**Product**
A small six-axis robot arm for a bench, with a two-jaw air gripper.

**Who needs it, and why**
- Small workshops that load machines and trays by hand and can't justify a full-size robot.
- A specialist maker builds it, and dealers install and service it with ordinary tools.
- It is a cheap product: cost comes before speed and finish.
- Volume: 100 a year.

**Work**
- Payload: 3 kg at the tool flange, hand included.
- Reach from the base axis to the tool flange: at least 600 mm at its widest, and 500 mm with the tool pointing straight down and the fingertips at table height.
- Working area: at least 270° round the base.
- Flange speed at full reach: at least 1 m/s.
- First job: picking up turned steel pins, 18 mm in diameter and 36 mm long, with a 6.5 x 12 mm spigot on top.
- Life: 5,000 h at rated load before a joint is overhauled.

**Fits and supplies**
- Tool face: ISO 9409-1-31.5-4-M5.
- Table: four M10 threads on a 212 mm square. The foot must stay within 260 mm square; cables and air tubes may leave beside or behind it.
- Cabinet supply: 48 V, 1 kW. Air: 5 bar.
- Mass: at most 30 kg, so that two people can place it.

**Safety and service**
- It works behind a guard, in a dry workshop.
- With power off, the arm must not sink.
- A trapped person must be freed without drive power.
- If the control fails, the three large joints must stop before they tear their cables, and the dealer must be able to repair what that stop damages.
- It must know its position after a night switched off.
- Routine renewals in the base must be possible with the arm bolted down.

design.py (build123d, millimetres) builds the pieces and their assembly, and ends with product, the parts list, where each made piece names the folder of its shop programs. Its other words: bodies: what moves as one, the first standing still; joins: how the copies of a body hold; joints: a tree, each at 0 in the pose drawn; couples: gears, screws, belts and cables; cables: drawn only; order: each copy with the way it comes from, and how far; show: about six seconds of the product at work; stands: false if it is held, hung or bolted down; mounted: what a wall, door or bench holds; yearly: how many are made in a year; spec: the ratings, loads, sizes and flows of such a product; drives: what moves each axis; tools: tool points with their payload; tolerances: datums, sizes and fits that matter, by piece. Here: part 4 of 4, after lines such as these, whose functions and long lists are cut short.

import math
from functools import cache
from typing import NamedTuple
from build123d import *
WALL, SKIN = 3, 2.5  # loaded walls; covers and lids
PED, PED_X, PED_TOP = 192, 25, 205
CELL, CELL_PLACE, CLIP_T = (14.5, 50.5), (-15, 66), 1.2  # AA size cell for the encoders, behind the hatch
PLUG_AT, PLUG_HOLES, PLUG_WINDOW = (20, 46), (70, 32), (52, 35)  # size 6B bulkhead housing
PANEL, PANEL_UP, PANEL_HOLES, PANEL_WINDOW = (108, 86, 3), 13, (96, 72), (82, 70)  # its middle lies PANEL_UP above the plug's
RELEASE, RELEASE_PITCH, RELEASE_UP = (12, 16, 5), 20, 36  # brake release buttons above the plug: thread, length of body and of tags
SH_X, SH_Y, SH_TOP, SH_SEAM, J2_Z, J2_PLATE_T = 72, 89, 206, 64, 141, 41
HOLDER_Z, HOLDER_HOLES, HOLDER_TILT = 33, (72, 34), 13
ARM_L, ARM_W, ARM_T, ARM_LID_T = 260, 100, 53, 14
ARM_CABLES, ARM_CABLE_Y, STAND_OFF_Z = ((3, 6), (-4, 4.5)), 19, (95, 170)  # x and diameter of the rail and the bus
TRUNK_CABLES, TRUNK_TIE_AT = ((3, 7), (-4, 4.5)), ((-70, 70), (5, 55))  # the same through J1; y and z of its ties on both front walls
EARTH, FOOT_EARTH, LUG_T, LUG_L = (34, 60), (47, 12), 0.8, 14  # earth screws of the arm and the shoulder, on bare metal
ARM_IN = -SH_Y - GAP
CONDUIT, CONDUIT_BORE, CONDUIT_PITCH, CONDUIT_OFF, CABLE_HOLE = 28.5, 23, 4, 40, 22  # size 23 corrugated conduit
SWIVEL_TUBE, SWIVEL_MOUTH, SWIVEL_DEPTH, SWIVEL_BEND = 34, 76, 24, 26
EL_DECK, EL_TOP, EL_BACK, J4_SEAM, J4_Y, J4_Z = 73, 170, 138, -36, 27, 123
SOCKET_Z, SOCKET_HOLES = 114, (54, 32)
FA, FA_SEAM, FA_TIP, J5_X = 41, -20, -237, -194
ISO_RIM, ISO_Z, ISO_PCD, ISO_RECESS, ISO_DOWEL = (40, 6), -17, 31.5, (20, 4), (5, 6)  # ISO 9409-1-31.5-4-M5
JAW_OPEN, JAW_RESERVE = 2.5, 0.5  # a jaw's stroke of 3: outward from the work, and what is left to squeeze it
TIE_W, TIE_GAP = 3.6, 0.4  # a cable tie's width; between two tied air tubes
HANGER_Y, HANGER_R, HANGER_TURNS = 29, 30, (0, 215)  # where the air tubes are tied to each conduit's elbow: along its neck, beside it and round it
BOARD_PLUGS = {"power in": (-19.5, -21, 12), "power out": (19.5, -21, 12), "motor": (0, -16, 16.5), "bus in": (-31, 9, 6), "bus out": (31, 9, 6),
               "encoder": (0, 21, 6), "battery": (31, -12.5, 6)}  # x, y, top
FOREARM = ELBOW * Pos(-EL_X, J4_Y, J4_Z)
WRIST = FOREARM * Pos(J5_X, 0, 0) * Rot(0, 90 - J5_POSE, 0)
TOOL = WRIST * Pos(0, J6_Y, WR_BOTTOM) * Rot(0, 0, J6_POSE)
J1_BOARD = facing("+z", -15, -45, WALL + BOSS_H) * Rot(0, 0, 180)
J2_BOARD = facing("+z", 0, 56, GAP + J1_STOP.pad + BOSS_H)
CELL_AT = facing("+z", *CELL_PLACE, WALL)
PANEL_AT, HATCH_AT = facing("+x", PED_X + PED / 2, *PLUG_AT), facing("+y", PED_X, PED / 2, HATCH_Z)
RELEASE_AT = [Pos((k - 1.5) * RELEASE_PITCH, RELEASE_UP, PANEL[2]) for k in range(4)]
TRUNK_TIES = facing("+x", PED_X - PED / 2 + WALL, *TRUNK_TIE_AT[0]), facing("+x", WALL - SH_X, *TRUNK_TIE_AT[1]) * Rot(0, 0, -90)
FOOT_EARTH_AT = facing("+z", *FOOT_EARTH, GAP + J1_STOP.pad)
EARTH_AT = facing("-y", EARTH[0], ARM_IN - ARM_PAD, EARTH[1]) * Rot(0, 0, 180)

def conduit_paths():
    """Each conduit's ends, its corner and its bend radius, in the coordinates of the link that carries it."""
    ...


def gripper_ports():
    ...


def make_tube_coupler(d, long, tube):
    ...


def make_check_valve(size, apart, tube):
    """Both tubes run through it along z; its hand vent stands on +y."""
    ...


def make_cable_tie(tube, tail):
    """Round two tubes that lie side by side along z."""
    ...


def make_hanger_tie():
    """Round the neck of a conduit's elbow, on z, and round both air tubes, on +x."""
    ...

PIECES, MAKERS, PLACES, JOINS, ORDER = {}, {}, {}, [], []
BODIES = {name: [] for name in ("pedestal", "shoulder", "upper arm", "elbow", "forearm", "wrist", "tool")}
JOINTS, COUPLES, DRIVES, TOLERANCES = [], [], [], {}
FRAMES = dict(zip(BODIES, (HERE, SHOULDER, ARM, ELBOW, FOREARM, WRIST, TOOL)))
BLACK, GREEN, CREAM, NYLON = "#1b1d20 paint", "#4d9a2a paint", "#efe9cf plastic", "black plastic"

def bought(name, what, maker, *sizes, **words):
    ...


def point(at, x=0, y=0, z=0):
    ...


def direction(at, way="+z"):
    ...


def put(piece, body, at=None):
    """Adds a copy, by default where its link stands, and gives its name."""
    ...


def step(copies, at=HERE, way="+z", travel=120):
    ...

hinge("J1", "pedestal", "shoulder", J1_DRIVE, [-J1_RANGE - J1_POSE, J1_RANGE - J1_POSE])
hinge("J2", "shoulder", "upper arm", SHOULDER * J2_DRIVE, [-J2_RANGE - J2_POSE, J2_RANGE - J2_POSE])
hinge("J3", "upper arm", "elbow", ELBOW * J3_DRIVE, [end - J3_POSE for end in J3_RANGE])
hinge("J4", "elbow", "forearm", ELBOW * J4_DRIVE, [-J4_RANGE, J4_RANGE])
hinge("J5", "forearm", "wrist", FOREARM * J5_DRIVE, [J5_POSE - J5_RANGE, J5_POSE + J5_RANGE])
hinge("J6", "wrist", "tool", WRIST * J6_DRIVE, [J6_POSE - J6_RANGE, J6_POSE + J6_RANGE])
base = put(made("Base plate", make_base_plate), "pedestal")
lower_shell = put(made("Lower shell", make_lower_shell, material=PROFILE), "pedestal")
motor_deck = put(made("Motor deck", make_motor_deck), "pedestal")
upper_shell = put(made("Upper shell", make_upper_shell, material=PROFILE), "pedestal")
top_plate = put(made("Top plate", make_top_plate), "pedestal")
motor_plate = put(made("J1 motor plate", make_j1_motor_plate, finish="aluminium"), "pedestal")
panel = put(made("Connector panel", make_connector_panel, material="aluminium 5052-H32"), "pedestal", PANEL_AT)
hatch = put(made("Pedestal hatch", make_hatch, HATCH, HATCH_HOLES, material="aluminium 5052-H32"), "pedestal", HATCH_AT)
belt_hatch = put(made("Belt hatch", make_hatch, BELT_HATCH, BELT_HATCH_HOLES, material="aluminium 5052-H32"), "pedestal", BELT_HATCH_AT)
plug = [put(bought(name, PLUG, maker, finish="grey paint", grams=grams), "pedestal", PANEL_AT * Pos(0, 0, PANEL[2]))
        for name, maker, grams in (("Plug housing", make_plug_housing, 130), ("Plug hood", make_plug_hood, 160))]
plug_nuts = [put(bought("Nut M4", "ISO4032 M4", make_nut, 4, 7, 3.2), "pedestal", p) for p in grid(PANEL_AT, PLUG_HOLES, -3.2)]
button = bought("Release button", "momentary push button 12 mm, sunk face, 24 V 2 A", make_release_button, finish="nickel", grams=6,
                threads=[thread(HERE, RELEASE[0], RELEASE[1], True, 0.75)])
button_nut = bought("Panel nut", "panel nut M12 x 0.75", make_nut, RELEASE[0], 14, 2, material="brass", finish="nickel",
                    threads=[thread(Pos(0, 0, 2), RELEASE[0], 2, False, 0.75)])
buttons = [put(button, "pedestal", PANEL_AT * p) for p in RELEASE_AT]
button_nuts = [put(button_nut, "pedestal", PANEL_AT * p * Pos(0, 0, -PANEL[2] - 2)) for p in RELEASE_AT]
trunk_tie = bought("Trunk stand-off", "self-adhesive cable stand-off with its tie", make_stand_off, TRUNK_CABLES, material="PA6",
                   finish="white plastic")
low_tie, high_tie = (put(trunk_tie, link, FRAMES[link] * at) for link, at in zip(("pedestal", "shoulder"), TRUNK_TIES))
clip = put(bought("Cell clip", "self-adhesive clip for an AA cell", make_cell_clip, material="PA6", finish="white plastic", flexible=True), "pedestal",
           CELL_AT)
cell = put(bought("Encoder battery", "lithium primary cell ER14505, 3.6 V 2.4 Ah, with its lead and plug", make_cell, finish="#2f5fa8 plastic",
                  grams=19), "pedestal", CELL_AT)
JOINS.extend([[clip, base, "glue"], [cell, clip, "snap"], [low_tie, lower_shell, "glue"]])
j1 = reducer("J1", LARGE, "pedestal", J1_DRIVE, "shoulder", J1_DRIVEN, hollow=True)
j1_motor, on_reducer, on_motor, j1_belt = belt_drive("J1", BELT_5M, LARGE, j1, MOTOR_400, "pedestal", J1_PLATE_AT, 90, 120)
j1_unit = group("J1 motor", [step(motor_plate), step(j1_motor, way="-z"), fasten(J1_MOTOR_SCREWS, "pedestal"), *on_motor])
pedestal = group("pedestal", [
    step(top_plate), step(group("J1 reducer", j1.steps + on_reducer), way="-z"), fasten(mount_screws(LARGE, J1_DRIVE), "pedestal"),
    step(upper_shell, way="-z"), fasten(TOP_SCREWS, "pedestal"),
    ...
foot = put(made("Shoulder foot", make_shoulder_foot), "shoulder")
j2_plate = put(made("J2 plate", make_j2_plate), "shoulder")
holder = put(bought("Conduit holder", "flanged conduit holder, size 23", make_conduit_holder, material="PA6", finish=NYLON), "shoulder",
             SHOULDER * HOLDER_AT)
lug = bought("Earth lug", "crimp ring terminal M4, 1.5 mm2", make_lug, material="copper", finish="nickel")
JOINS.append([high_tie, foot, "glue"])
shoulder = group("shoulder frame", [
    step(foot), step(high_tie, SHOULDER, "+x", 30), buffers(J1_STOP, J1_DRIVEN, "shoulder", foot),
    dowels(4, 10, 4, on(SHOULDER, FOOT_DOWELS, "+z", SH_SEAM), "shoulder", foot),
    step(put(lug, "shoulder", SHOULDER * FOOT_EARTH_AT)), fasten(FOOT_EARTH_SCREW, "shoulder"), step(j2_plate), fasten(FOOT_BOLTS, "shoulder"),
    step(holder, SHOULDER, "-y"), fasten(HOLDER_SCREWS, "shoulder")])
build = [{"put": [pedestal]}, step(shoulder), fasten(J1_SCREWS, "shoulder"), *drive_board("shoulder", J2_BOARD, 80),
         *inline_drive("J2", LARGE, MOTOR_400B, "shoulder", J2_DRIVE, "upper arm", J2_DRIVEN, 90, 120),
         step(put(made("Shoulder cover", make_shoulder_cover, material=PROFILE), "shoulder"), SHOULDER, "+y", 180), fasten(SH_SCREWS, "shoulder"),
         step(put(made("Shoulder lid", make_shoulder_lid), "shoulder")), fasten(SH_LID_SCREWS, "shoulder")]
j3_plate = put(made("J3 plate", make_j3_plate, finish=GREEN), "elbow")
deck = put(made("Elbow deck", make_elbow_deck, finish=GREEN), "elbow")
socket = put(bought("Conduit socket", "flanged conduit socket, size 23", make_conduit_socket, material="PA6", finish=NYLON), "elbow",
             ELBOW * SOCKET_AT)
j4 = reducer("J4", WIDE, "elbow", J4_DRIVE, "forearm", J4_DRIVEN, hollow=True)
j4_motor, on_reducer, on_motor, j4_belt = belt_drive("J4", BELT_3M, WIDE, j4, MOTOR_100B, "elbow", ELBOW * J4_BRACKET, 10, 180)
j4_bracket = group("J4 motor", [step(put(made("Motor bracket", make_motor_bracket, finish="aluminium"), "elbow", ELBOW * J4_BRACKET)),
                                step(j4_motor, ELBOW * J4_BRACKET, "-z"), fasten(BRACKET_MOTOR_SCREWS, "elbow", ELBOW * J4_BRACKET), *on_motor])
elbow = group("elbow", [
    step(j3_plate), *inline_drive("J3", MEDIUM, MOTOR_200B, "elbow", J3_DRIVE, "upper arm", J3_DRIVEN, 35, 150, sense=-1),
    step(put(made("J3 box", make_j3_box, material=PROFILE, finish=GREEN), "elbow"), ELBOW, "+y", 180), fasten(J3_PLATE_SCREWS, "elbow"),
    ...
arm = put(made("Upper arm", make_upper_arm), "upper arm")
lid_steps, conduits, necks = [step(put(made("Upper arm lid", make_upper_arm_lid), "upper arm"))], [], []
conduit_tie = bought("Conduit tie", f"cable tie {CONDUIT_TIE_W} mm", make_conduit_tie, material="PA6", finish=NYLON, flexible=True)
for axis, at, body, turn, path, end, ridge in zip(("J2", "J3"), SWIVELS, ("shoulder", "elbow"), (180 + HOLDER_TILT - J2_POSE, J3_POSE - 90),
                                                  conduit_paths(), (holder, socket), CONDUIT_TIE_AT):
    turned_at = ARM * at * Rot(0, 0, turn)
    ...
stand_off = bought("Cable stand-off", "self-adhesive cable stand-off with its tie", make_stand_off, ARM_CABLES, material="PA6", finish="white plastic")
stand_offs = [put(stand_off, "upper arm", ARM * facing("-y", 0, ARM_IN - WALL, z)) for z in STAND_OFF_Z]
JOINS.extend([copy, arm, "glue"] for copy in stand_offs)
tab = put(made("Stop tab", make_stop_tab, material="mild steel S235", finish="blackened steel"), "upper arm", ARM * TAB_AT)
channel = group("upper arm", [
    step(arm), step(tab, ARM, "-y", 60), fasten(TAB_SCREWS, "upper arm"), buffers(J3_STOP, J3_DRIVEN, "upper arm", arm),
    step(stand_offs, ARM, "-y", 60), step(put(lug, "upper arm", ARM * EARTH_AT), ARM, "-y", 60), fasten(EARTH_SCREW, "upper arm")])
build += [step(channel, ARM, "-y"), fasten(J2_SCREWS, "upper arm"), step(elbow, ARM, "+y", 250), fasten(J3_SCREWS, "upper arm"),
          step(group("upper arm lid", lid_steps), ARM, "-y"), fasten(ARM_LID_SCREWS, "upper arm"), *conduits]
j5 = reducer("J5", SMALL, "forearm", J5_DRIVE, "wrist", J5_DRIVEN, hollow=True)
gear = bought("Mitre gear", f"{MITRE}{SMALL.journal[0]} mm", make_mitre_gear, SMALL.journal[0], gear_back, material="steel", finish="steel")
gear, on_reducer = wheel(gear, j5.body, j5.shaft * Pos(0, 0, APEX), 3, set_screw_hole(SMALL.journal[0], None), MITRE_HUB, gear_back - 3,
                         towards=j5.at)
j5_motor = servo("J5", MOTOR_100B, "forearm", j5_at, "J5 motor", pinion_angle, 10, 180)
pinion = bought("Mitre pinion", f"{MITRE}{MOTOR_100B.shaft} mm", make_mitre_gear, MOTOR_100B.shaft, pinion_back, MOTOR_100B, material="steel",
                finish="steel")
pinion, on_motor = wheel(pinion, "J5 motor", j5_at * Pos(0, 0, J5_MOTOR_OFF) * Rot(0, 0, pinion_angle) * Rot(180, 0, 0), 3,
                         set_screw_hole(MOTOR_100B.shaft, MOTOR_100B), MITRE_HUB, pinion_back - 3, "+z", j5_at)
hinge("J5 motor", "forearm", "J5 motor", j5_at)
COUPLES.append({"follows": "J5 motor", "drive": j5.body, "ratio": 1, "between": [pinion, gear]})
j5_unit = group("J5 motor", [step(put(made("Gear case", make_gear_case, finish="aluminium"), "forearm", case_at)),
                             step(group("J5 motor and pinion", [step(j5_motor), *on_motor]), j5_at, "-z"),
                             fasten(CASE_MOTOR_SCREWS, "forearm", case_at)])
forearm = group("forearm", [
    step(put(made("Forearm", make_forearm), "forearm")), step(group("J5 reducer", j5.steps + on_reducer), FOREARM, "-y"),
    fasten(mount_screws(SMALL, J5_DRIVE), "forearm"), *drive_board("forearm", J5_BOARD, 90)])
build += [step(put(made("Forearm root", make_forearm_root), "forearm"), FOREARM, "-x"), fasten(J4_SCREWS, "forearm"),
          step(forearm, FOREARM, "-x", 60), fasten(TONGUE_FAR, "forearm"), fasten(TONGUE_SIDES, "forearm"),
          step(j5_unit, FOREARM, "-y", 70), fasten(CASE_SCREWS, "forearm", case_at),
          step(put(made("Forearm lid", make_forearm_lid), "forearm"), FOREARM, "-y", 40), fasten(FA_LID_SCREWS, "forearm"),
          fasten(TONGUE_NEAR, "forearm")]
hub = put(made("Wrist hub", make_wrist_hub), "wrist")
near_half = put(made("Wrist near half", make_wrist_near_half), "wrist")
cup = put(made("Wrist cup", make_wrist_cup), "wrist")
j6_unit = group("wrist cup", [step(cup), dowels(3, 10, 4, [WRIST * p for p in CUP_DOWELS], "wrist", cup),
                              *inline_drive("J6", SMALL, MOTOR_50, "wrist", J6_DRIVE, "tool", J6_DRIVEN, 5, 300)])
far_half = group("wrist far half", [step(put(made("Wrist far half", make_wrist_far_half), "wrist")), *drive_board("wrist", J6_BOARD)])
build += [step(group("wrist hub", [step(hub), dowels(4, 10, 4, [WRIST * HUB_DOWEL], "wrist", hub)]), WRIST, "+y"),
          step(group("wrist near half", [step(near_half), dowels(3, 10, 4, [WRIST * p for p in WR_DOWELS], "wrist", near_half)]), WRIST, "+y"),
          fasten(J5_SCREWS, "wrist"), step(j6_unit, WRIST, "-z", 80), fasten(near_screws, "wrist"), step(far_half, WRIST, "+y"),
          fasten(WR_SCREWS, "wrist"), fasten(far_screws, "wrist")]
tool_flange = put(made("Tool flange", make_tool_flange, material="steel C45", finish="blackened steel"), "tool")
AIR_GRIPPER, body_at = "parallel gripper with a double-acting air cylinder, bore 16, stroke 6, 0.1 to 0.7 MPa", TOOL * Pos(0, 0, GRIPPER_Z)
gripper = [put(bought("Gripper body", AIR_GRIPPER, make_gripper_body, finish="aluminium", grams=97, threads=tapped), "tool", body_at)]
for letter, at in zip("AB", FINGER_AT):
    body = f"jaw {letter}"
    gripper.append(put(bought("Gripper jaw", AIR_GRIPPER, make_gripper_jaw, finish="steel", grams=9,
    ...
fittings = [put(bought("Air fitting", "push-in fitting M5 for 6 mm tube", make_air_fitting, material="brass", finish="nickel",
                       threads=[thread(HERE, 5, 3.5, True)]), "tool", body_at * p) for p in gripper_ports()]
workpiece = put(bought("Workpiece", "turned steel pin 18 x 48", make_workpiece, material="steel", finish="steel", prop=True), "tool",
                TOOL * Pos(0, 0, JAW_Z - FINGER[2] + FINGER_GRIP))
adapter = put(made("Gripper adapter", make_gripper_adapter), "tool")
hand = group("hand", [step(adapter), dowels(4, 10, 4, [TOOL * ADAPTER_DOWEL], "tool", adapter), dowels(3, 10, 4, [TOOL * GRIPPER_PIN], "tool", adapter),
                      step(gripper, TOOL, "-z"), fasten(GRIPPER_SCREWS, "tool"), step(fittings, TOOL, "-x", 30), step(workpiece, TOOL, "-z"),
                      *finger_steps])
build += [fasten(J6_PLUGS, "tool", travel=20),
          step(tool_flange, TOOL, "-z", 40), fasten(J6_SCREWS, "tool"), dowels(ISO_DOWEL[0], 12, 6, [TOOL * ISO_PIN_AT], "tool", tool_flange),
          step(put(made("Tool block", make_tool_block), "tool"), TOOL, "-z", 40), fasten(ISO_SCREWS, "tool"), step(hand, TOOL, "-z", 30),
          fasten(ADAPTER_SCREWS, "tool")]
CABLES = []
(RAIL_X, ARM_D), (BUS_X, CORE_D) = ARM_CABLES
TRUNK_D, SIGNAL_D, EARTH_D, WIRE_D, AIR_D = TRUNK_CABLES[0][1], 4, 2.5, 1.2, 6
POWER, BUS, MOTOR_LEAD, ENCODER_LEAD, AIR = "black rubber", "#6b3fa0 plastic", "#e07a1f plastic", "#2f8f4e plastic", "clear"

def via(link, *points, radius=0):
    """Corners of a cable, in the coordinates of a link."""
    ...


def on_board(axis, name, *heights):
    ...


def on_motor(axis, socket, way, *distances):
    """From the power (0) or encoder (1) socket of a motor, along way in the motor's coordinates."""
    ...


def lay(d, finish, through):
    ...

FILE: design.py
def cable(d, finish, corners):
    """Straight runs, with bends of up to five diameters' radius, or as the conduit bends."""
    legs = [b[1] - a[1] for a, b in zip(corners, corners[1:])]
    spans = [0, *[math.tan(math.radians(a.get_angle(b)) / 2) for a, b in zip(legs, legs[1:])], 0]
    through = [(*corners[0][:2], legs[0])]
    for k, (link, corner, radius) in enumerate(corners[1:-1], 1):
        radius = min(radius or 5 * d, *[(legs[j].length - 0.5) / (spans[j] + spans[j + 1]) for j in (k - 1, k)])
        through += [(link, corner + legs[j].normalized() * side * radius * spans[k], legs[j]) for j, side in ((k - 1, -1), (k, 1))]
    lay(d, finish, through + [(*corners[-1][:2], legs[-1])])


def through_conduits(x):
    """From the shoulder's cable hole through both conduits and the upper arm, x beside their middle."""
    (_, low, low_end, low_r), (_, high, _, high_r) = conduit_paths()
    aside, inside = Vector(x, 0, 0), ARM_IN - ARM_CABLE_Y
    return (via("shoulder", low_end + aside) + via("shoulder", low + aside, radius=low_r) + via("shoulder", (x, low.Y, J2_Z), radius=SWIVEL_BEND)
            + via("upper arm", (x, inside, 0), (x, inside, ARM_L), radius=21) + via("elbow", (x, high.Y, 0), radius=SWIVEL_BEND) + via("elbow",
                high + aside, radius=high_r))


# Electrics. The cabinet is a unit of its own; its cable ends at the pedestal's plug.
#   48 V rail: cabinet's 1 kW supply with 25 A fuse, contactor and braking resistor, 21 A peak.
#     It is 2 x 2.5 mm2 and earth as far as J2, 1.5 mm2 to the elbow, and 0.75 mm2 beyond.
#     Each board's fuse guards its bridge and the next cable: J1 20 A, J2 and J4 15 A, J3 10 A, J5 5 A, J6 3 A.
#   24 V, 0.3 A: the cabinet's logic supply, with a 1 A fuse. No contactor switches it, so encoders and CAN stay alive with the guard open.
#   12 V (gates, 0.1 A), 5 V (encoder, 0.1 A) and 3.3 V (logic, 0.1 A): made on each drive board from the rail or, while that is off, from the 24 V.
#   3.6 V, 0.2 mA: the battery behind the pedestal's hatch keeps the encoders counting turns while the cabinet is off.
#     It is changed yearly, with the cabinet on, the guard open and the rail off.
#   Bus, 10 x 0.14 mm2: CAN, the 24 V, the battery, two safety channels of 24 V 10 mA from the cabinet's safety relay, and four release lines.
#     It has no return core: all return by the rail's minus, which is never switched. If that breaks, the boards beyond it stop and brake.
#     CAN and the encoder's RS-485 have a TVS array at each of their sockets.
#   Stop button and guard: the relay has the drives ramp down, and after 0.3 s opens both channels and the contactor, whatever the controller does.
#     On every board each channel alone shuts the bridge off and opens one pole of the brake, so that the spring applies it.
#   Brake release: four buttons above the plug free J2, J3, J4 or J5 while they are held, without rail, channels or controller.
#     Their 24 V, fused at 1 A, comes through the contactor's break contact.
#     If the mains have failed, a 24 V 1.2 Ah battery in the cabinet, kept charged, feeds it.
#   Rail and bus: plug, J1 board, J2 board, J4 board, J3 board, J5 board, J6 board, whose spare bus socket takes the CAN terminator.
#     The earth core is bonded under a screw of each board, and to the upper arm.
#     Through J1, and from the elbow on, they are loose FEP cores in two braided sleeves, which wind round each other as the joint turns.
#     At J1 a slack loop in the pedestal and one in the shoulder leave 0.55 m between the ties: 270 degrees a metre.
#     They are threaded with their plugs on, the rail's first: 10.2 x 5.2, and end-on 8 x 4.2, in the 12 mm tubes of J4 and J5.
#   Motors: each has a lead to the bridge of the board beside it. Peak currents: J1 and J2 21 A, J3 12 A, J4 and J5 6 A, J6 3 A.
#     Phases and earth are 1.3 mm2 at J1 and J2, 0.75 at J3, and 0.34 beyond; the phases are soldered into their plug.
#   Brakes of J2 to J5, 24 V 0.3 A: two 0.34 mm2 cores of the motor's lead, from that board's two brake switches; one chops the rail to half.
#   Encoders: each has a lead with RS-485, 5 V and the battery to the same board.
#     If one loses its turn count, the joint is set to its zero marks, within half a motor turn (1.8 degrees or more), and the encoder does the rest.
#   The controller narrows J3's range with J2, so that hand and forearm keep clear of the pedestal and the elbow's cover of the shoulder.
#   Gripper: two tubes from a 5/2 valve in the cabinet, 0.5 MPa. A check valve beside the wrist keeps the jaws shut if the air fails.
#   Each cable is tied down on both sides of a joint, and runs straight into a keyed plug.
# The rail and the bus run from board to board
LOOP_Y = (74, -43)  # how far the slack loops of J1 reach, in the pedestal and in the shoulder
INLET_X, PAIR, LANE, TURN_Y = PED_X + PED / 2 + PANEL[2] - 10, CORE_D / 2 + 0.05, 28, -30  # LANE: beside the J5 motor
cable(TRUNK_D, POWER, via("pedestal", (INLET_X, 10, 54), (70, 10, 54)) + on_board("J1", "power in", 34, 0))
cable(CORE_D, BUS, via("pedestal", (INLET_X, 3, 38), (80, 3, 38)) + on_board("J1", "bus in", 24, 0))
for (x, d), finish, name, top, tube_y, arch, end in zip(TRUNK_CABLES, (POWER, BUS), ("power", "bus"), (98, 105), (-3, 3.3), (80, 87), (22, 35)):
    low, high = ((at * Pos(x, 0, ARM_CABLE_Y - WALL)).position for at in TRUNK_TIES)
    cable(d, finish, on_board("J1", f"{name} out", 0, 19) + via("pedestal", (low.X, low.Y, 50), (low.X, low.Y, top), radius=3.2 * d)
          + via("pedestal", (low.X, LOOP_Y[0], top), (0, LOOP_Y[0], top)) + via("pedestal", (0, tube_y, top), radius=119 - top)
          + via("shoulder", (0, tube_y, arch), (-6, LOOP_Y[1], arch - 4), (high.X, LOOP_Y[1], high.Z), (high.X, end, high.Z), radius=3.2 * d)
          + on_board("J2", f"{name} in", high.Z - J2_BOARD.position.Z - BOARD_PLUGS[f"{name} in"][2], 0))
cable(ARM_D, POWER, on_board("J2", "power out", 0, 31) + via("shoulder", (28, -10, 55), (RAIL_X, -55, HOLDER_Z)) + through_conduits(RAIL_X)
      + via("elbow", (RAIL_X, -66, SOCKET_Z), (107, -66, SOCKET_Z)) + on_board("J4", "power in", 31, 0))
cable(CORE_D, BUS, on_board("J2", "bus out", 0, 48) + via("shoulder", (24, -5, 68), (BUS_X, -52, HOLDER_Z)) + through_conduits(BUS_X)
      + via("elbow", (BUS_X, -58, SOCKET_Z), (50, -58, 98), (92, -36, 98)) + on_board("J4", "bus in", 19, 0))
cable(ARM_D, POWER, on_board("J4", "power out", 0, 37) + on_board("J3", "power in", 37, 0))
cable(CORE_D, BUS, on_board("J4", "bus out", 0, 20) + on_board("J3", "bus in", 20, 0))


def through_j4(name, side, x):
    """From the J3 board through the cable tube of J4, above or below its middle."""
    z = J4_Z + side * PAIR
    return on_board("J3", name, 0, z - EL_DECK - BOARD_PLUGS[name][2]) + via("elbow", (x, J4_Y, z)) + via("forearm", (-19, 0, side * PAIR))


def through_j5(side, y):
    """From a lane beside the J5 motor, round the gear case and through the cable tube of J5, as far as y."""
    x = J5_X + side * PAIR
    return via("forearm", (x, TURN_Y, side * LANE), (x, TURN_Y, 0)) + via("wrist", (WRIST.inverse() * FOREARM * Pos(x, y, 0)).position)


# All plugs go into the J5 board before the motor covers it; the motor's own sockets lie by the open side.
cable(CORE_D, POWER, through_j4("power out", 1, 11) + via("forearm", (-44, -5, LANE)) + on_board("J5", "power in", 26, 0))
cable(CORE_D, BUS, through_j4("bus out", -1, 30) + via("forearm", (-40, 8, -PAIR)) + on_board("J5", "bus in", 19, 0))
# Each lead in the wrist lies in a loop, so that the far half can be plugged while it is held beside the near one.
cable(CORE_D, POWER, on_board("J5", "power out", 0, 26) + via("forearm", (-142, -5, LANE), (-166, TURN_Y, LANE)) + through_j5(1, 73)
      + via("wrist", (20, 104, 28), (-25, 95, 10)) + on_board("J6", "power in", 34, 0))
cable(CORE_D, BUS, on_board("J5", "bus out", 0, 19) + via("forearm", (-134, 8, -LANE - 2), (-164, TURN_Y, -LANE)) + through_j5(-1, 74)
      + via("wrist", (-12, 80, -38), (-35, 89, -24)) + on_board("J6", "bus in", 31, 0))

# Each release button has a lead from the plug, and one to its line of the bus.
for k, at in enumerate(RELEASE_AT):
    feed, line = ((PANEL_AT * at * Pos(0, s * RELEASE[0] / 4, 1 - RELEASE[1] - RELEASE[2])).position for s in (-1, 1))
    pole, pin, z = PLUG_AT[0] + 3 * k, (J1_BOARD * Pos(*BOARD_PLUGS["bus in"]) * Pos(0, 3 + 1.25 * k, 0)).position, line.Z + 7 + 1.5 * k
    cable(WIRE_D, "red plastic", via("pedestal", (INLET_X, pole, 56), (feed.X, pole, 56), (feed.X, feed.Y, 70), feed))
    cable(WIRE_D, "white plastic", via("pedestal", line, (line.X, line.Y, z), (line.X, -30, z), (pin.X, pin.Y, 55 + 1.5 * k), pin))

# The battery's lead.
cable(EARTH_D, "red plastic", via("pedestal", *[(CELL_AT * Pos(-CELL[1] / 2 - x, 0, CLIP_T + CELL[0] / 2)).position for x in (0, 12)], (-52, 30, 28))
      + on_board("J1", "battery", 14, 0))

# The upper arm has no board: a lead of its own earths it from the shoulder, with a lug at each end.
foot_end, arm_end = ([(at * Pos(0, -LUG_L - y, 2.1)).position for y in (0, 13)] for at in (FOOT_EARTH_AT, EARTH_AT))
cable(EARTH_D, "#b5c21f plastic",
      via("shoulder", *foot_end, (8.5, -62, HOLDER_Z)) + through_conduits(8.5)[:4]
      + via("upper arm", *[(9, ARM_IN - ARM_CABLE_Y, z) for z in (16, arm_end[1].Z + 14)], arm_end[1] + Vector(0, 0, 14), arm_end[0]))

# Each motor's leads: phases, brake and earth; encoder.
cable(6.5, MOTOR_LEAD, on_motor("J1", 0, "+y", 0, 37) + on_board("J1", "motor", 35, 0))
cable(SIGNAL_D, ENCODER_LEAD, on_motor("J1", 1, "+y", 0, 20) + via("pedestal", (2, -45, 39)) + on_board("J1", "encoder", 22, 0))
cable(6.5, MOTOR_LEAD, on_motor("J2", 0, "+y", 0, 14) + on_board("J2", "motor", 32, 0))
cable(SIGNAL_D, ENCODER_LEAD, on_motor("J2", 1, "+y", 0, 25) + on_board("J2", "encoder", 25, 0))
cable(5.5, MOTOR_LEAD, on_motor("J3", 0, "+y", 0, 8.5) + via("elbow", (-2, 14, 63), (-2, 14, 109)) + on_board("J3", "motor", 19.5, 0))
cable(SIGNAL_D, ENCODER_LEAD, on_motor("J3", 1, "+y", 0, 72) + on_board("J3", "encoder", 29, 0))
cable(CORE_D, MOTOR_LEAD, on_motor("J4", 0, "-x", 0, 25) + on_board("J4", "motor", 57, 0))
cable(SIGNAL_D, ENCODER_LEAD, on_motor("J4", 1, "-x", 0, 12) + on_board("J4", "encoder", 35, 0))
cable(CORE_D, MOTOR_LEAD, on_motor("J5", 0, "-z", 0, 14) + on_board("J5", "motor", 0))
cable(SIGNAL_D, ENCODER_LEAD, on_motor("J5", 1, "-z", 0, 16) + via("forearm", (-46, -14, -14), (-56, 8, -14)) + on_board("J5", "encoder", 19, 0))
cable(CORE_D, MOTOR_LEAD, on_motor("J6", 0, "-x", 0, 20) + via("wrist", (29, 60, -17)) + on_board("J6", "motor", 37, 0))
cable(SIGNAL_D, ENCODER_LEAD, on_motor("J6", 1, "-z", 0, 7) + via("wrist", (35, 106, 5), (24, 84, 11)) + on_board("J6", "encoder", 35, 0))

# The cabinet's conduit, from the gland of the hood as far as the table.
HOOD_X = PED_X + PED / 2 + PANEL[2] + 64
cable(CONDUIT, POWER, via("pedestal", (HOOD_X, *PLUG_AT), (HOOD_X + 55, *PLUG_AT), (HOOD_X + 97, PLUG_AT[0], CONDUIT / 2)))

# Two air tubes open and close the gripper. Each station: link, middle, and half the way from one tube to the other.
TIED = None
hangers = [(link, swivel, neck * Rot(0, 0, turn)) for (link, swivel, neck), turn in zip(necks, HANGER_TURNS)]
hung = [(link, tuple((FRAMES[link].inverse() * at * Pos(HANGER_R, 0, 0)).position), TIED) for link, _, at in hangers]
AIR_STATIONS = [
    ("pedestal", (60, -245, AIR_D / 2), (62, -12, 0)), ("pedestal", (6, -233, 13), (50, -11, 0)), ("pedestal", (-50, -215, 55), (33, -7, 0)),
    ("pedestal", (-93, -196, 135), (12, -3, 0)),
    ("shoulder", (-42, -202, 47), TIED), hung[0], ("upper arm", (23, -188, 92), TIED), ("upper arm", (-14, -194, 232), TIED), hung[1],
    ("elbow", (-24, -207, 98), TIED),
    ("elbow", (-56, -150, 153), (3, 0, 4)), ("elbow", (-93, -88, 150), (9, 0, 16)), ("forearm", (-78, -65, 28), (16, 11, 18)),
    ("forearm", (-142, -30, 48), (18, 20, -1)),
    ("forearm", (-173, 33, 54), (6, 10, -2)), ("forearm", (-174, 113, 60), (4, 5, 2)), ("forearm", (-144, 152, 34), (1, 5, 4)),
    ("forearm", (-105, 158, 10), (3, 5, 2)), ("forearm", (-76, 134, 0), TIED),
    ("forearm", (-78, 92, 2), TIED), ("forearm", (-112, 64, 32), TIED), ("wrist", (-49, 58, 48), TIED), ("wrist", (-70, 68, -24), TIED),
    ("wrist", (-79, 85, -104), TIED), ("wrist", (-68, 90, -156), (-3, 3, -4))]
TIES, LONG_TIE, TAILS, COUPLER_AT, COUPLER = (4, 6, 7, 9, 18, 20, 22), 20, (8, 24), 16, (12, 28)
VALVE_AT, VALVE, VALVE_PITCH = 23, (27, 16, 40), 13  # the gripper's check valve: its station, its size, and from tube to tube
middles = [(FRAMES[link] * Pos(*p)).position for link, p, _ in AIR_STATIONS]
mouths = [body_at * p * Pos(0, 0, 17) for p in gripper_ports()]
ways = [(b - p).normalized() + (p - a).normalized()
        if a is not p is not b else b - a for a, p, b in zip(middles[:1] + middles, middles, middles[1:] + [mouths[0].position])]
halves = []
for (link, _, half), way in zip(AIR_STATIONS, ways):
    apart = VALVE_PITCH if len(halves) == VALVE_AT else AIR_D + TIE_GAP
    across = way.cross(halves[-1]).cross(way).normalized() * apart / 2 if half is TIED else Vector(direction(FRAMES[link], half))
    halves.append(across)
for side, mouth in zip((-1, 1), mouths):
    tube = [(link, p + half * side, way) for (link, _, _), p, half, way in zip(AIR_STATIONS, middles, halves, ways)]
    inward, straight = -mouth.z_axis.direction, {COUPLER_AT: COUPLER[1], VALVE_AT: VALVE[2], **dict.fromkeys(TIES, TIE_W + 2)}
    run = [(link, at + way.normalized() * s * straight.get(k, 0) / 2, way)
           for k, (link, at, way) in enumerate(tube) for s in ((-1, 1) if k in straight else (0,))]
    lay(AIR_D, AIR, run + [("tool", mouth.position + inward * depth, inward) for depth in (0, 11)])
    link, at, way = tube[COUPLER_AT]
    coupler = bought("Tube coupler", "straight push-in coupler for 6 mm tube", make_tube_coupler, *COUPLER, AIR_D, material="acetal (POM)",
                     finish="white plastic")
    build.append(step(put(coupler, link, Plane(at, z_dir=way).location), FRAMES[link], "+y", 60))
valve = bought("Check valve", "pilot-operated check valve for two 6 mm tubes, with push-in ends and a hand vent", make_check_valve, VALVE,
               VALVE_PITCH, AIR_D, material="aluminium", finish="aluminium")
build.append(step(put(valve, "wrist", Plane(middles[VALVE_AT], halves[VALVE_AT], ways[VALVE_AT]).location), WRIST, "-x", 60))
ties = [bought(name, f"cable tie {TIE_W} mm", make_cable_tie, AIR_D, tail, material="PA6", finish=NYLON, flexible=True)
        for name, tail in zip(("Cable tie", "Uncut cable tie"), TAILS)]
build.append({"put": [put(ties[k == LONG_TIE], AIR_STATIONS[k][0], Plane(middles[k], halves[k] * (-1 if k == LONG_TIE else 1), ways[k]).location)
                      for k in TIES], "in_place": "tied"})
hanger = bought("Hanger tie", f"cable tie {TIE_W} x 200 mm", make_hanger_tie, material="PA6", finish=NYLON, flexible=True)
for link, swivel, at in hangers:
    build.append({"put": [put(hanger, link, at)], "in_place": "tied"})
    JOINS.append([build[-1]["put"][0], swivel, "tie"])


def piece(name):
    """The shape of one piece, about its own origin."""
    maker, sizes = MAKERS[name]
    return maker(*sizes)


def copies(name):
    shape = piece(name)
    return [place * shape for place in PLACES[name]]


if __name__ == "__main__":
    assembly = Compound(children=[
        *copies("Base plate"),  # Base plate
        *copies("Lower shell"),  # Lower shell
        *copies("Motor deck"),  # Motor deck
        *copies("Upper shell"),  # Upper shell
        *copies("Top plate"),  # Top plate
        *copies("J1 motor plate"),  # J1 motor plate
        *copies("Connector panel"),  # Connector panel
        *copies("Pedestal hatch"),  # Pedestal hatch
        *copies("Belt hatch"),  # Belt hatch
        *copies("Reducer housing L"),  # Reducer housing L
        *copies("Clamp ring L"),  # Clamp ring L
        *copies("Carrier L"),  # Carrier L
        *copies("Pin bush L"),  # Pin bush L
        *copies("Output flange L"),  # Output flange L
        *copies("Lobed ring L"),  # Lobed ring L
        *copies("Hollow eccentric shaft L"),  # Hollow eccentric shaft L
        *copies("Input cover L"),  # Input cover L
        *copies("Cycloidal disc L"),  # Cycloidal disc L
        *copies("Cable tube L"),  # Cable tube L
        *copies("Drive board"),  # Drive board
        *copies("Shoulder foot"),  # Shoulder foot
        *copies("J2 plate"),  # J2 plate
        *copies("Keyed eccentric shaft L"),  # Keyed eccentric shaft L
        *copies("Shoulder cover"),  # Shoulder cover
        *copies("Shoulder lid"),  # Shoulder lid
        *copies("J3 plate"),  # J3 plate
        *copies("Elbow deck"),  # Elbow deck
        *copies("Reducer housing W"),  # Reducer housing W
        *copies("Clamp ring W"),  # Clamp ring W
        *copies("Carrier W"),  # Carrier W
        *copies("Pin bush S"),  # Pin bush S
        *copies("Output flange W"),  # Output flange W
        *copies("Lobed ring W"),  # Lobed ring W
        *copies("Hollow eccentric shaft S"),  # Hollow eccentric shaft S
        *copies("Input cover W"),  # Input cover W
        *copies("Cycloidal disc S"),  # Cycloidal disc S
        *copies("Cable tube W"),  # Cable tube W
        *copies("Motor bracket"),  # Motor bracket
        *copies("Reducer housing M"),  # Reducer housing M
        *copies("Clamp ring M"),  # Clamp ring M
        *copies("Carrier M"),  # Carrier M
        *copies("Pin bush M"),  # Pin bush M
        *copies("Output flange M"),  # Output flange M
        *copies("Lobed ring M"),  # Lobed ring M
        *copies("Keyed eccentric shaft M"),  # Keyed eccentric shaft M
        *copies("Input cover M"),  # Input cover M
        *copies("Cycloidal disc M"),  # Cycloidal disc M
        *copies("J3 box"),  # J3 box
        *copies("J3 lid"),  # J3 lid
        *copies("J4 plate"),  # J4 plate
        *copies("Elbow cover"),  # Elbow cover
        *copies("Elbow lid"),  # Elbow lid
        *copies("Upper arm"),  # Upper arm
        *copies("Upper arm lid"),  # Upper arm lid
        *copies("Swivel bush"),  # Swivel bush
        *copies("Stop tab"),  # Stop tab
        *copies("Reducer housing S"),  # Reducer housing S
        *copies("Clamp ring S"),  # Clamp ring S
        *copies("Carrier S"),  # Carrier S
        *copies("Output flange S"),  # Output flange S
        *copies("Lobed ring S"),  # Lobed ring S
        *copies("Input cover S"),  # Input cover S
        *copies("Cable tube S"),  # Cable tube S
        *copies("Gear case"),  # Gear case
        *copies("Forearm"),  # Forearm
        *copies("Forearm root"),  # Forearm root
        *copies("Forearm lid"),  # Forearm lid
        *copies("Wrist hub"),  # Wrist hub
        *copies("Wrist near half"),  # Wrist near half
        *copies("Wrist cup"),  # Wrist cup
        *copies("Keyed eccentric shaft S"),  # Keyed eccentric shaft S
        *copies("Wrist far half"),  # Wrist far half
        *copies("Tool flange"),  # Tool flange
        *copies("Finger"),  # Finger
        *copies("Gripper adapter"),  # Gripper adapter
        *copies("Tool block"),  # Tool block
        *copies("Plug housing"),  # Plug housing
        *copies("Plug hood"),  # Plug hood
        *copies("Nut M4"),  # Nut M4
        *copies("Release button"),  # Release button
        *copies("Panel nut"),  # Panel nut
        *copies("Trunk stand-off"),  # Trunk stand-off
        *copies("Cell clip"),  # Cell clip
        *copies("Encoder battery"),  # Encoder battery
        *copies("Crossed roller L inner ring"),  # Crossed roller L inner ring
        *copies("Crossed roller L outer ring"),  # Crossed roller L outer ring
        *copies("Hardened dowel 8x24"),  # Hardened dowel 8x24
        *copies("Hardened dowel 8x45"),  # Hardened dowel 8x45
        *copies("Lip seal 75"),  # Lip seal 75
        *copies("Bearing 6905 inner ring"),  # Bearing 6905 inner ring
        *copies("Bearing 6905 outer ring"),  # Bearing 6905 outer ring
        *copies("Lip seal 25"),  # Lip seal 25
        *copies("O-ring L"),  # O-ring L
        *copies("Hardened dowel 4x24"),  # Hardened dowel 4x24
        *copies("Roller cage L"),  # Roller cage L
        *copies("Shim L"),  # Shim L
        *copies("Cap screw M5x16"),  # Cap screw M5x16
        *copies("Cap screw M4x25"),  # Cap screw M4x25
        *copies("Motor 400 W stator"),  # Motor 400 W stator
        *copies("Motor 400 W encoder"),  # Motor 400 W encoder
        *copies("Motor 400 W rotor"),  # Motor 400 W rotor
        *copies("Pulley 5M bore 25"),  # Pulley 5M bore 25
        *copies("Set screw M4x5"),  # Set screw M4x5
        *copies("Pulley 5M bore 14"),  # Pulley 5M bore 14
        *copies("Belt 5M"),  # Belt 5M
        *copies("Cap screw M4x12"),  # Cap screw M4x12
        *copies("Cap screw M4x35"),  # Cap screw M4x35
        *copies("Countersunk screw M4x12"),  # Countersunk screw M4x12
        *copies("Dowel 4x30"),  # Dowel 4x30
        *copies("Cap screw M3x25"),  # Cap screw M3x25
        *copies("Cap screw M4x14"),  # Cap screw M4x14
        *copies("Button screw M3x6"),  # Button screw M3x6
        *copies("Dowel 4x10"),  # Dowel 4x10
        *copies("Cap screw M3x8"),  # Cap screw M3x8
        *copies("Cap screw M6x130"),  # Cap screw M6x130
        *copies("Button screw M3x5"),  # Button screw M3x5
        *copies("Conduit holder"),  # Conduit holder
        *copies("Earth lug"),  # Earth lug
        *copies("Buffer 12"),  # Buffer 12
        *copies("Cap screw M4x6"),  # Cap screw M4x6
        *copies("Cap screw M6x65"),  # Cap screw M6x65
        *copies("Cap screw M5x12"),  # Cap screw M5x12
        *copies("Cap screw M5x25"),  # Cap screw M5x25
        *copies("Motor 400 W braked stator"),  # Motor 400 W braked stator
        *copies("Motor 400 W braked brake"),  # Motor 400 W braked brake
        *copies("Motor 400 W braked encoder"),  # Motor 400 W braked encoder
        *copies("Motor 400 W braked rotor"),  # Motor 400 W braked rotor
        *copies("Cap screw M4x16"),  # Cap screw M4x16
        *copies("Cap screw M4x45"),  # Cap screw M4x45
        *copies("Button screw M4x10"),  # Button screw M4x10
        *copies("Conduit socket"),  # Conduit socket
        *copies("Crossed roller W inner ring"),  # Crossed roller W inner ring
        *copies("Crossed roller W outer ring"),  # Crossed roller W outer ring
        *copies("Hardened dowel 4x20"),  # Hardened dowel 4x20
        *copies("Hardened dowel 4x36"),  # Hardened dowel 4x36
        *copies("Lip seal 55"),  # Lip seal 55
        *copies("Bearing 6803 inner ring"),  # Bearing 6803 inner ring
        *copies("Bearing 6803 outer ring"),  # Bearing 6803 outer ring
        *copies("Lip seal 17"),  # Lip seal 17
        *copies("O-ring W"),  # O-ring W
        *copies("Hardened dowel 3x20"),  # Hardened dowel 3x20
        *copies("Roller cage S"),  # Roller cage S
        *copies("Shim S"),  # Shim S
        *copies("Cap screw M3x16"),  # Cap screw M3x16
        *copies("Cap screw M3x20"),  # Cap screw M3x20

        *copies("Motor 100 W braked stator"),  # Motor 100 W braked stator
        *copies("Motor 100 W braked brake"),  # Motor 100 W braked brake
        *copies("Motor 100 W braked encoder"),  # Motor 100 W braked encoder
        *copies("Motor 100 W braked rotor"),  # Motor 100 W braked rotor
        *copies("Pulley 3M bore 17"),  # Pulley 3M bore 17
        *copies("Set screw M3x5"),  # Set screw M3x5
        *copies("Pulley 3M bore 8"),  # Pulley 3M bore 8
        *copies("Belt 3M"),  # Belt 3M
        *copies("Cap screw M4x10"),  # Cap screw M4x10
        *copies("Crossed roller M inner ring"),  # Crossed roller M inner ring
        *copies("Crossed roller M outer ring"),  # Crossed roller M outer ring
        *copies("Hardened dowel 6x22"),  # Hardened dowel 6x22
        *copies("Hardened dowel 6x45"),  # Hardened dowel 6x45
        *copies("Lip seal 65"),  # Lip seal 65
        *copies("Bearing 6804 inner ring"),  # Bearing 6804 inner ring
        *copies("Bearing 6804 outer ring"),  # Bearing 6804 outer ring
        *copies("Lip seal 20"),  # Lip seal 20
        *copies("O-ring M"),  # O-ring M
        *copies("Roller cage M"),  # Roller cage M
        *copies("Shim M"),  # Shim M
        *copies("Motor 200 W braked stator"),  # Motor 200 W braked stator
        *copies("Motor 200 W braked brake"),  # Motor 200 W braked brake
        *copies("Motor 200 W braked encoder"),  # Motor 200 W braked encoder
        *copies("Motor 200 W braked rotor"),  # Motor 200 W braked rotor
        *copies("Countersunk screw M4x14"),  # Countersunk screw M4x14
        *copies("Dowel 4x20"),  # Dowel 4x20
        *copies("Cap screw M3x30"),  # Cap screw M3x30
        *copies("Button screw M3x8"),  # Button screw M3x8
        *copies("Conduit tie"),  # Conduit tie
        *copies("Swivel ring"),  # Swivel ring
        *copies("Swivel elbow"),  # Swivel elbow
        *copies("J2 conduit"),  # J2 conduit
        *copies("Countersunk screw M3x10"),  # Countersunk screw M3x10
        *copies("J3 conduit"),  # J3 conduit
        *copies("Cable stand-off"),  # Cable stand-off
        *copies("Buffer 8"),  # Buffer 8
        *copies("Crossed roller S inner ring"),  # Crossed roller S inner ring
        *copies("Crossed roller S outer ring"),  # Crossed roller S outer ring
        *copies("Hardened dowel 4x16"),  # Hardened dowel 4x16
        *copies("Hardened dowel 4x32"),  # Hardened dowel 4x32
        *copies("Lip seal 45"),  # Lip seal 45
        *copies("O-ring S"),  # O-ring S
        *copies("Hardened dowel 3x16"),  # Hardened dowel 3x16
        *copies("Cap screw M3x12"),  # Cap screw M3x12
        *copies("Mitre gear"),  # Mitre gear
        *copies("Mitre pinion"),  # Mitre pinion
        *copies("Countersunk screw M3x8"),  # Countersunk screw M3x8
        *copies("Dowel 3x10"),  # Dowel 3x10
        *copies("Motor 50 W stator"),  # Motor 50 W stator
        *copies("Motor 50 W encoder"),  # Motor 50 W encoder
        *copies("Motor 50 W rotor"),  # Motor 50 W rotor
        *copies("Cap screw M3x40"),  # Cap screw M3x40
        *copies("Gripper body"),  # Gripper body
        *copies("Gripper jaw"),  # Gripper jaw
        *copies("Air fitting"),  # Air fitting
        *copies("Workpiece"),  # Workpiece
        *copies("Dowel 5x12"),  # Dowel 5x12
        *copies("Cap screw M5x14"),  # Cap screw M5x14
        *copies("Tube coupler"),  # Tube coupler
        *copies("Check valve"),  # Check valve
        *copies("Cable tie"),  # Cable tie
        *copies("Uncut cable tie"),  # Uncut cable tie
        *copies("Hanger tie"),  # Hanger tie
    ])

product = {
    "name": "Six-axis box-link robot arm with air gripper",
    "yearly": 100,
    "pieces": PIECES,
    "bodies": BODIES,
    "joins": JOINS,
    "joints": JOINTS,
    "couples": COUPLES,
    "drives": DRIVES,
    "tolerances": TOLERANCES,
    "tools": [{"on": tool_flange, "at": point(TOOL, z=ISO_Z), "payload_kg": 3}],
    "cables": CABLES,
    "order": ORDER + build,
    "stands": False,
    "mounted": [base],
    "show": [
        {"move": {"J1": 55, "J2": -25, "J3": -10, "J5": -35}, "seconds": 1.2},
        {"move": {"J1": 75, "J2": 12, "J3": -8, "J5": 4, "J6": 90}, "seconds": 1.1},
        {"move": {"jaw A": JAW_OPEN, "jaw B": JAW_OPEN}, "seconds": 0.3},
        {"move": {"jaw A": 0, "jaw B": 0}, "seconds": 0.3},
        {"move": {"J1": -45, "J2": -35, "J3": -35, "J4": 70, "J5": -45, "J6": -100}, "seconds": 1.8},
        {"move": {"J1": 0, "J2": 0, "J3": 0, "J4": 0, "J5": 0, "J6": 0}, "seconds": 1.4},
    ],
    "spec": {"grams": 22000, "volts": 48, "watts": 1000,
             "flows": [{"of": "air", "bar": 5, "in": point(mouth, z=-1), "out": point(mouth, z=-20.7), "bore": 2} for mouth in mouths]},
}
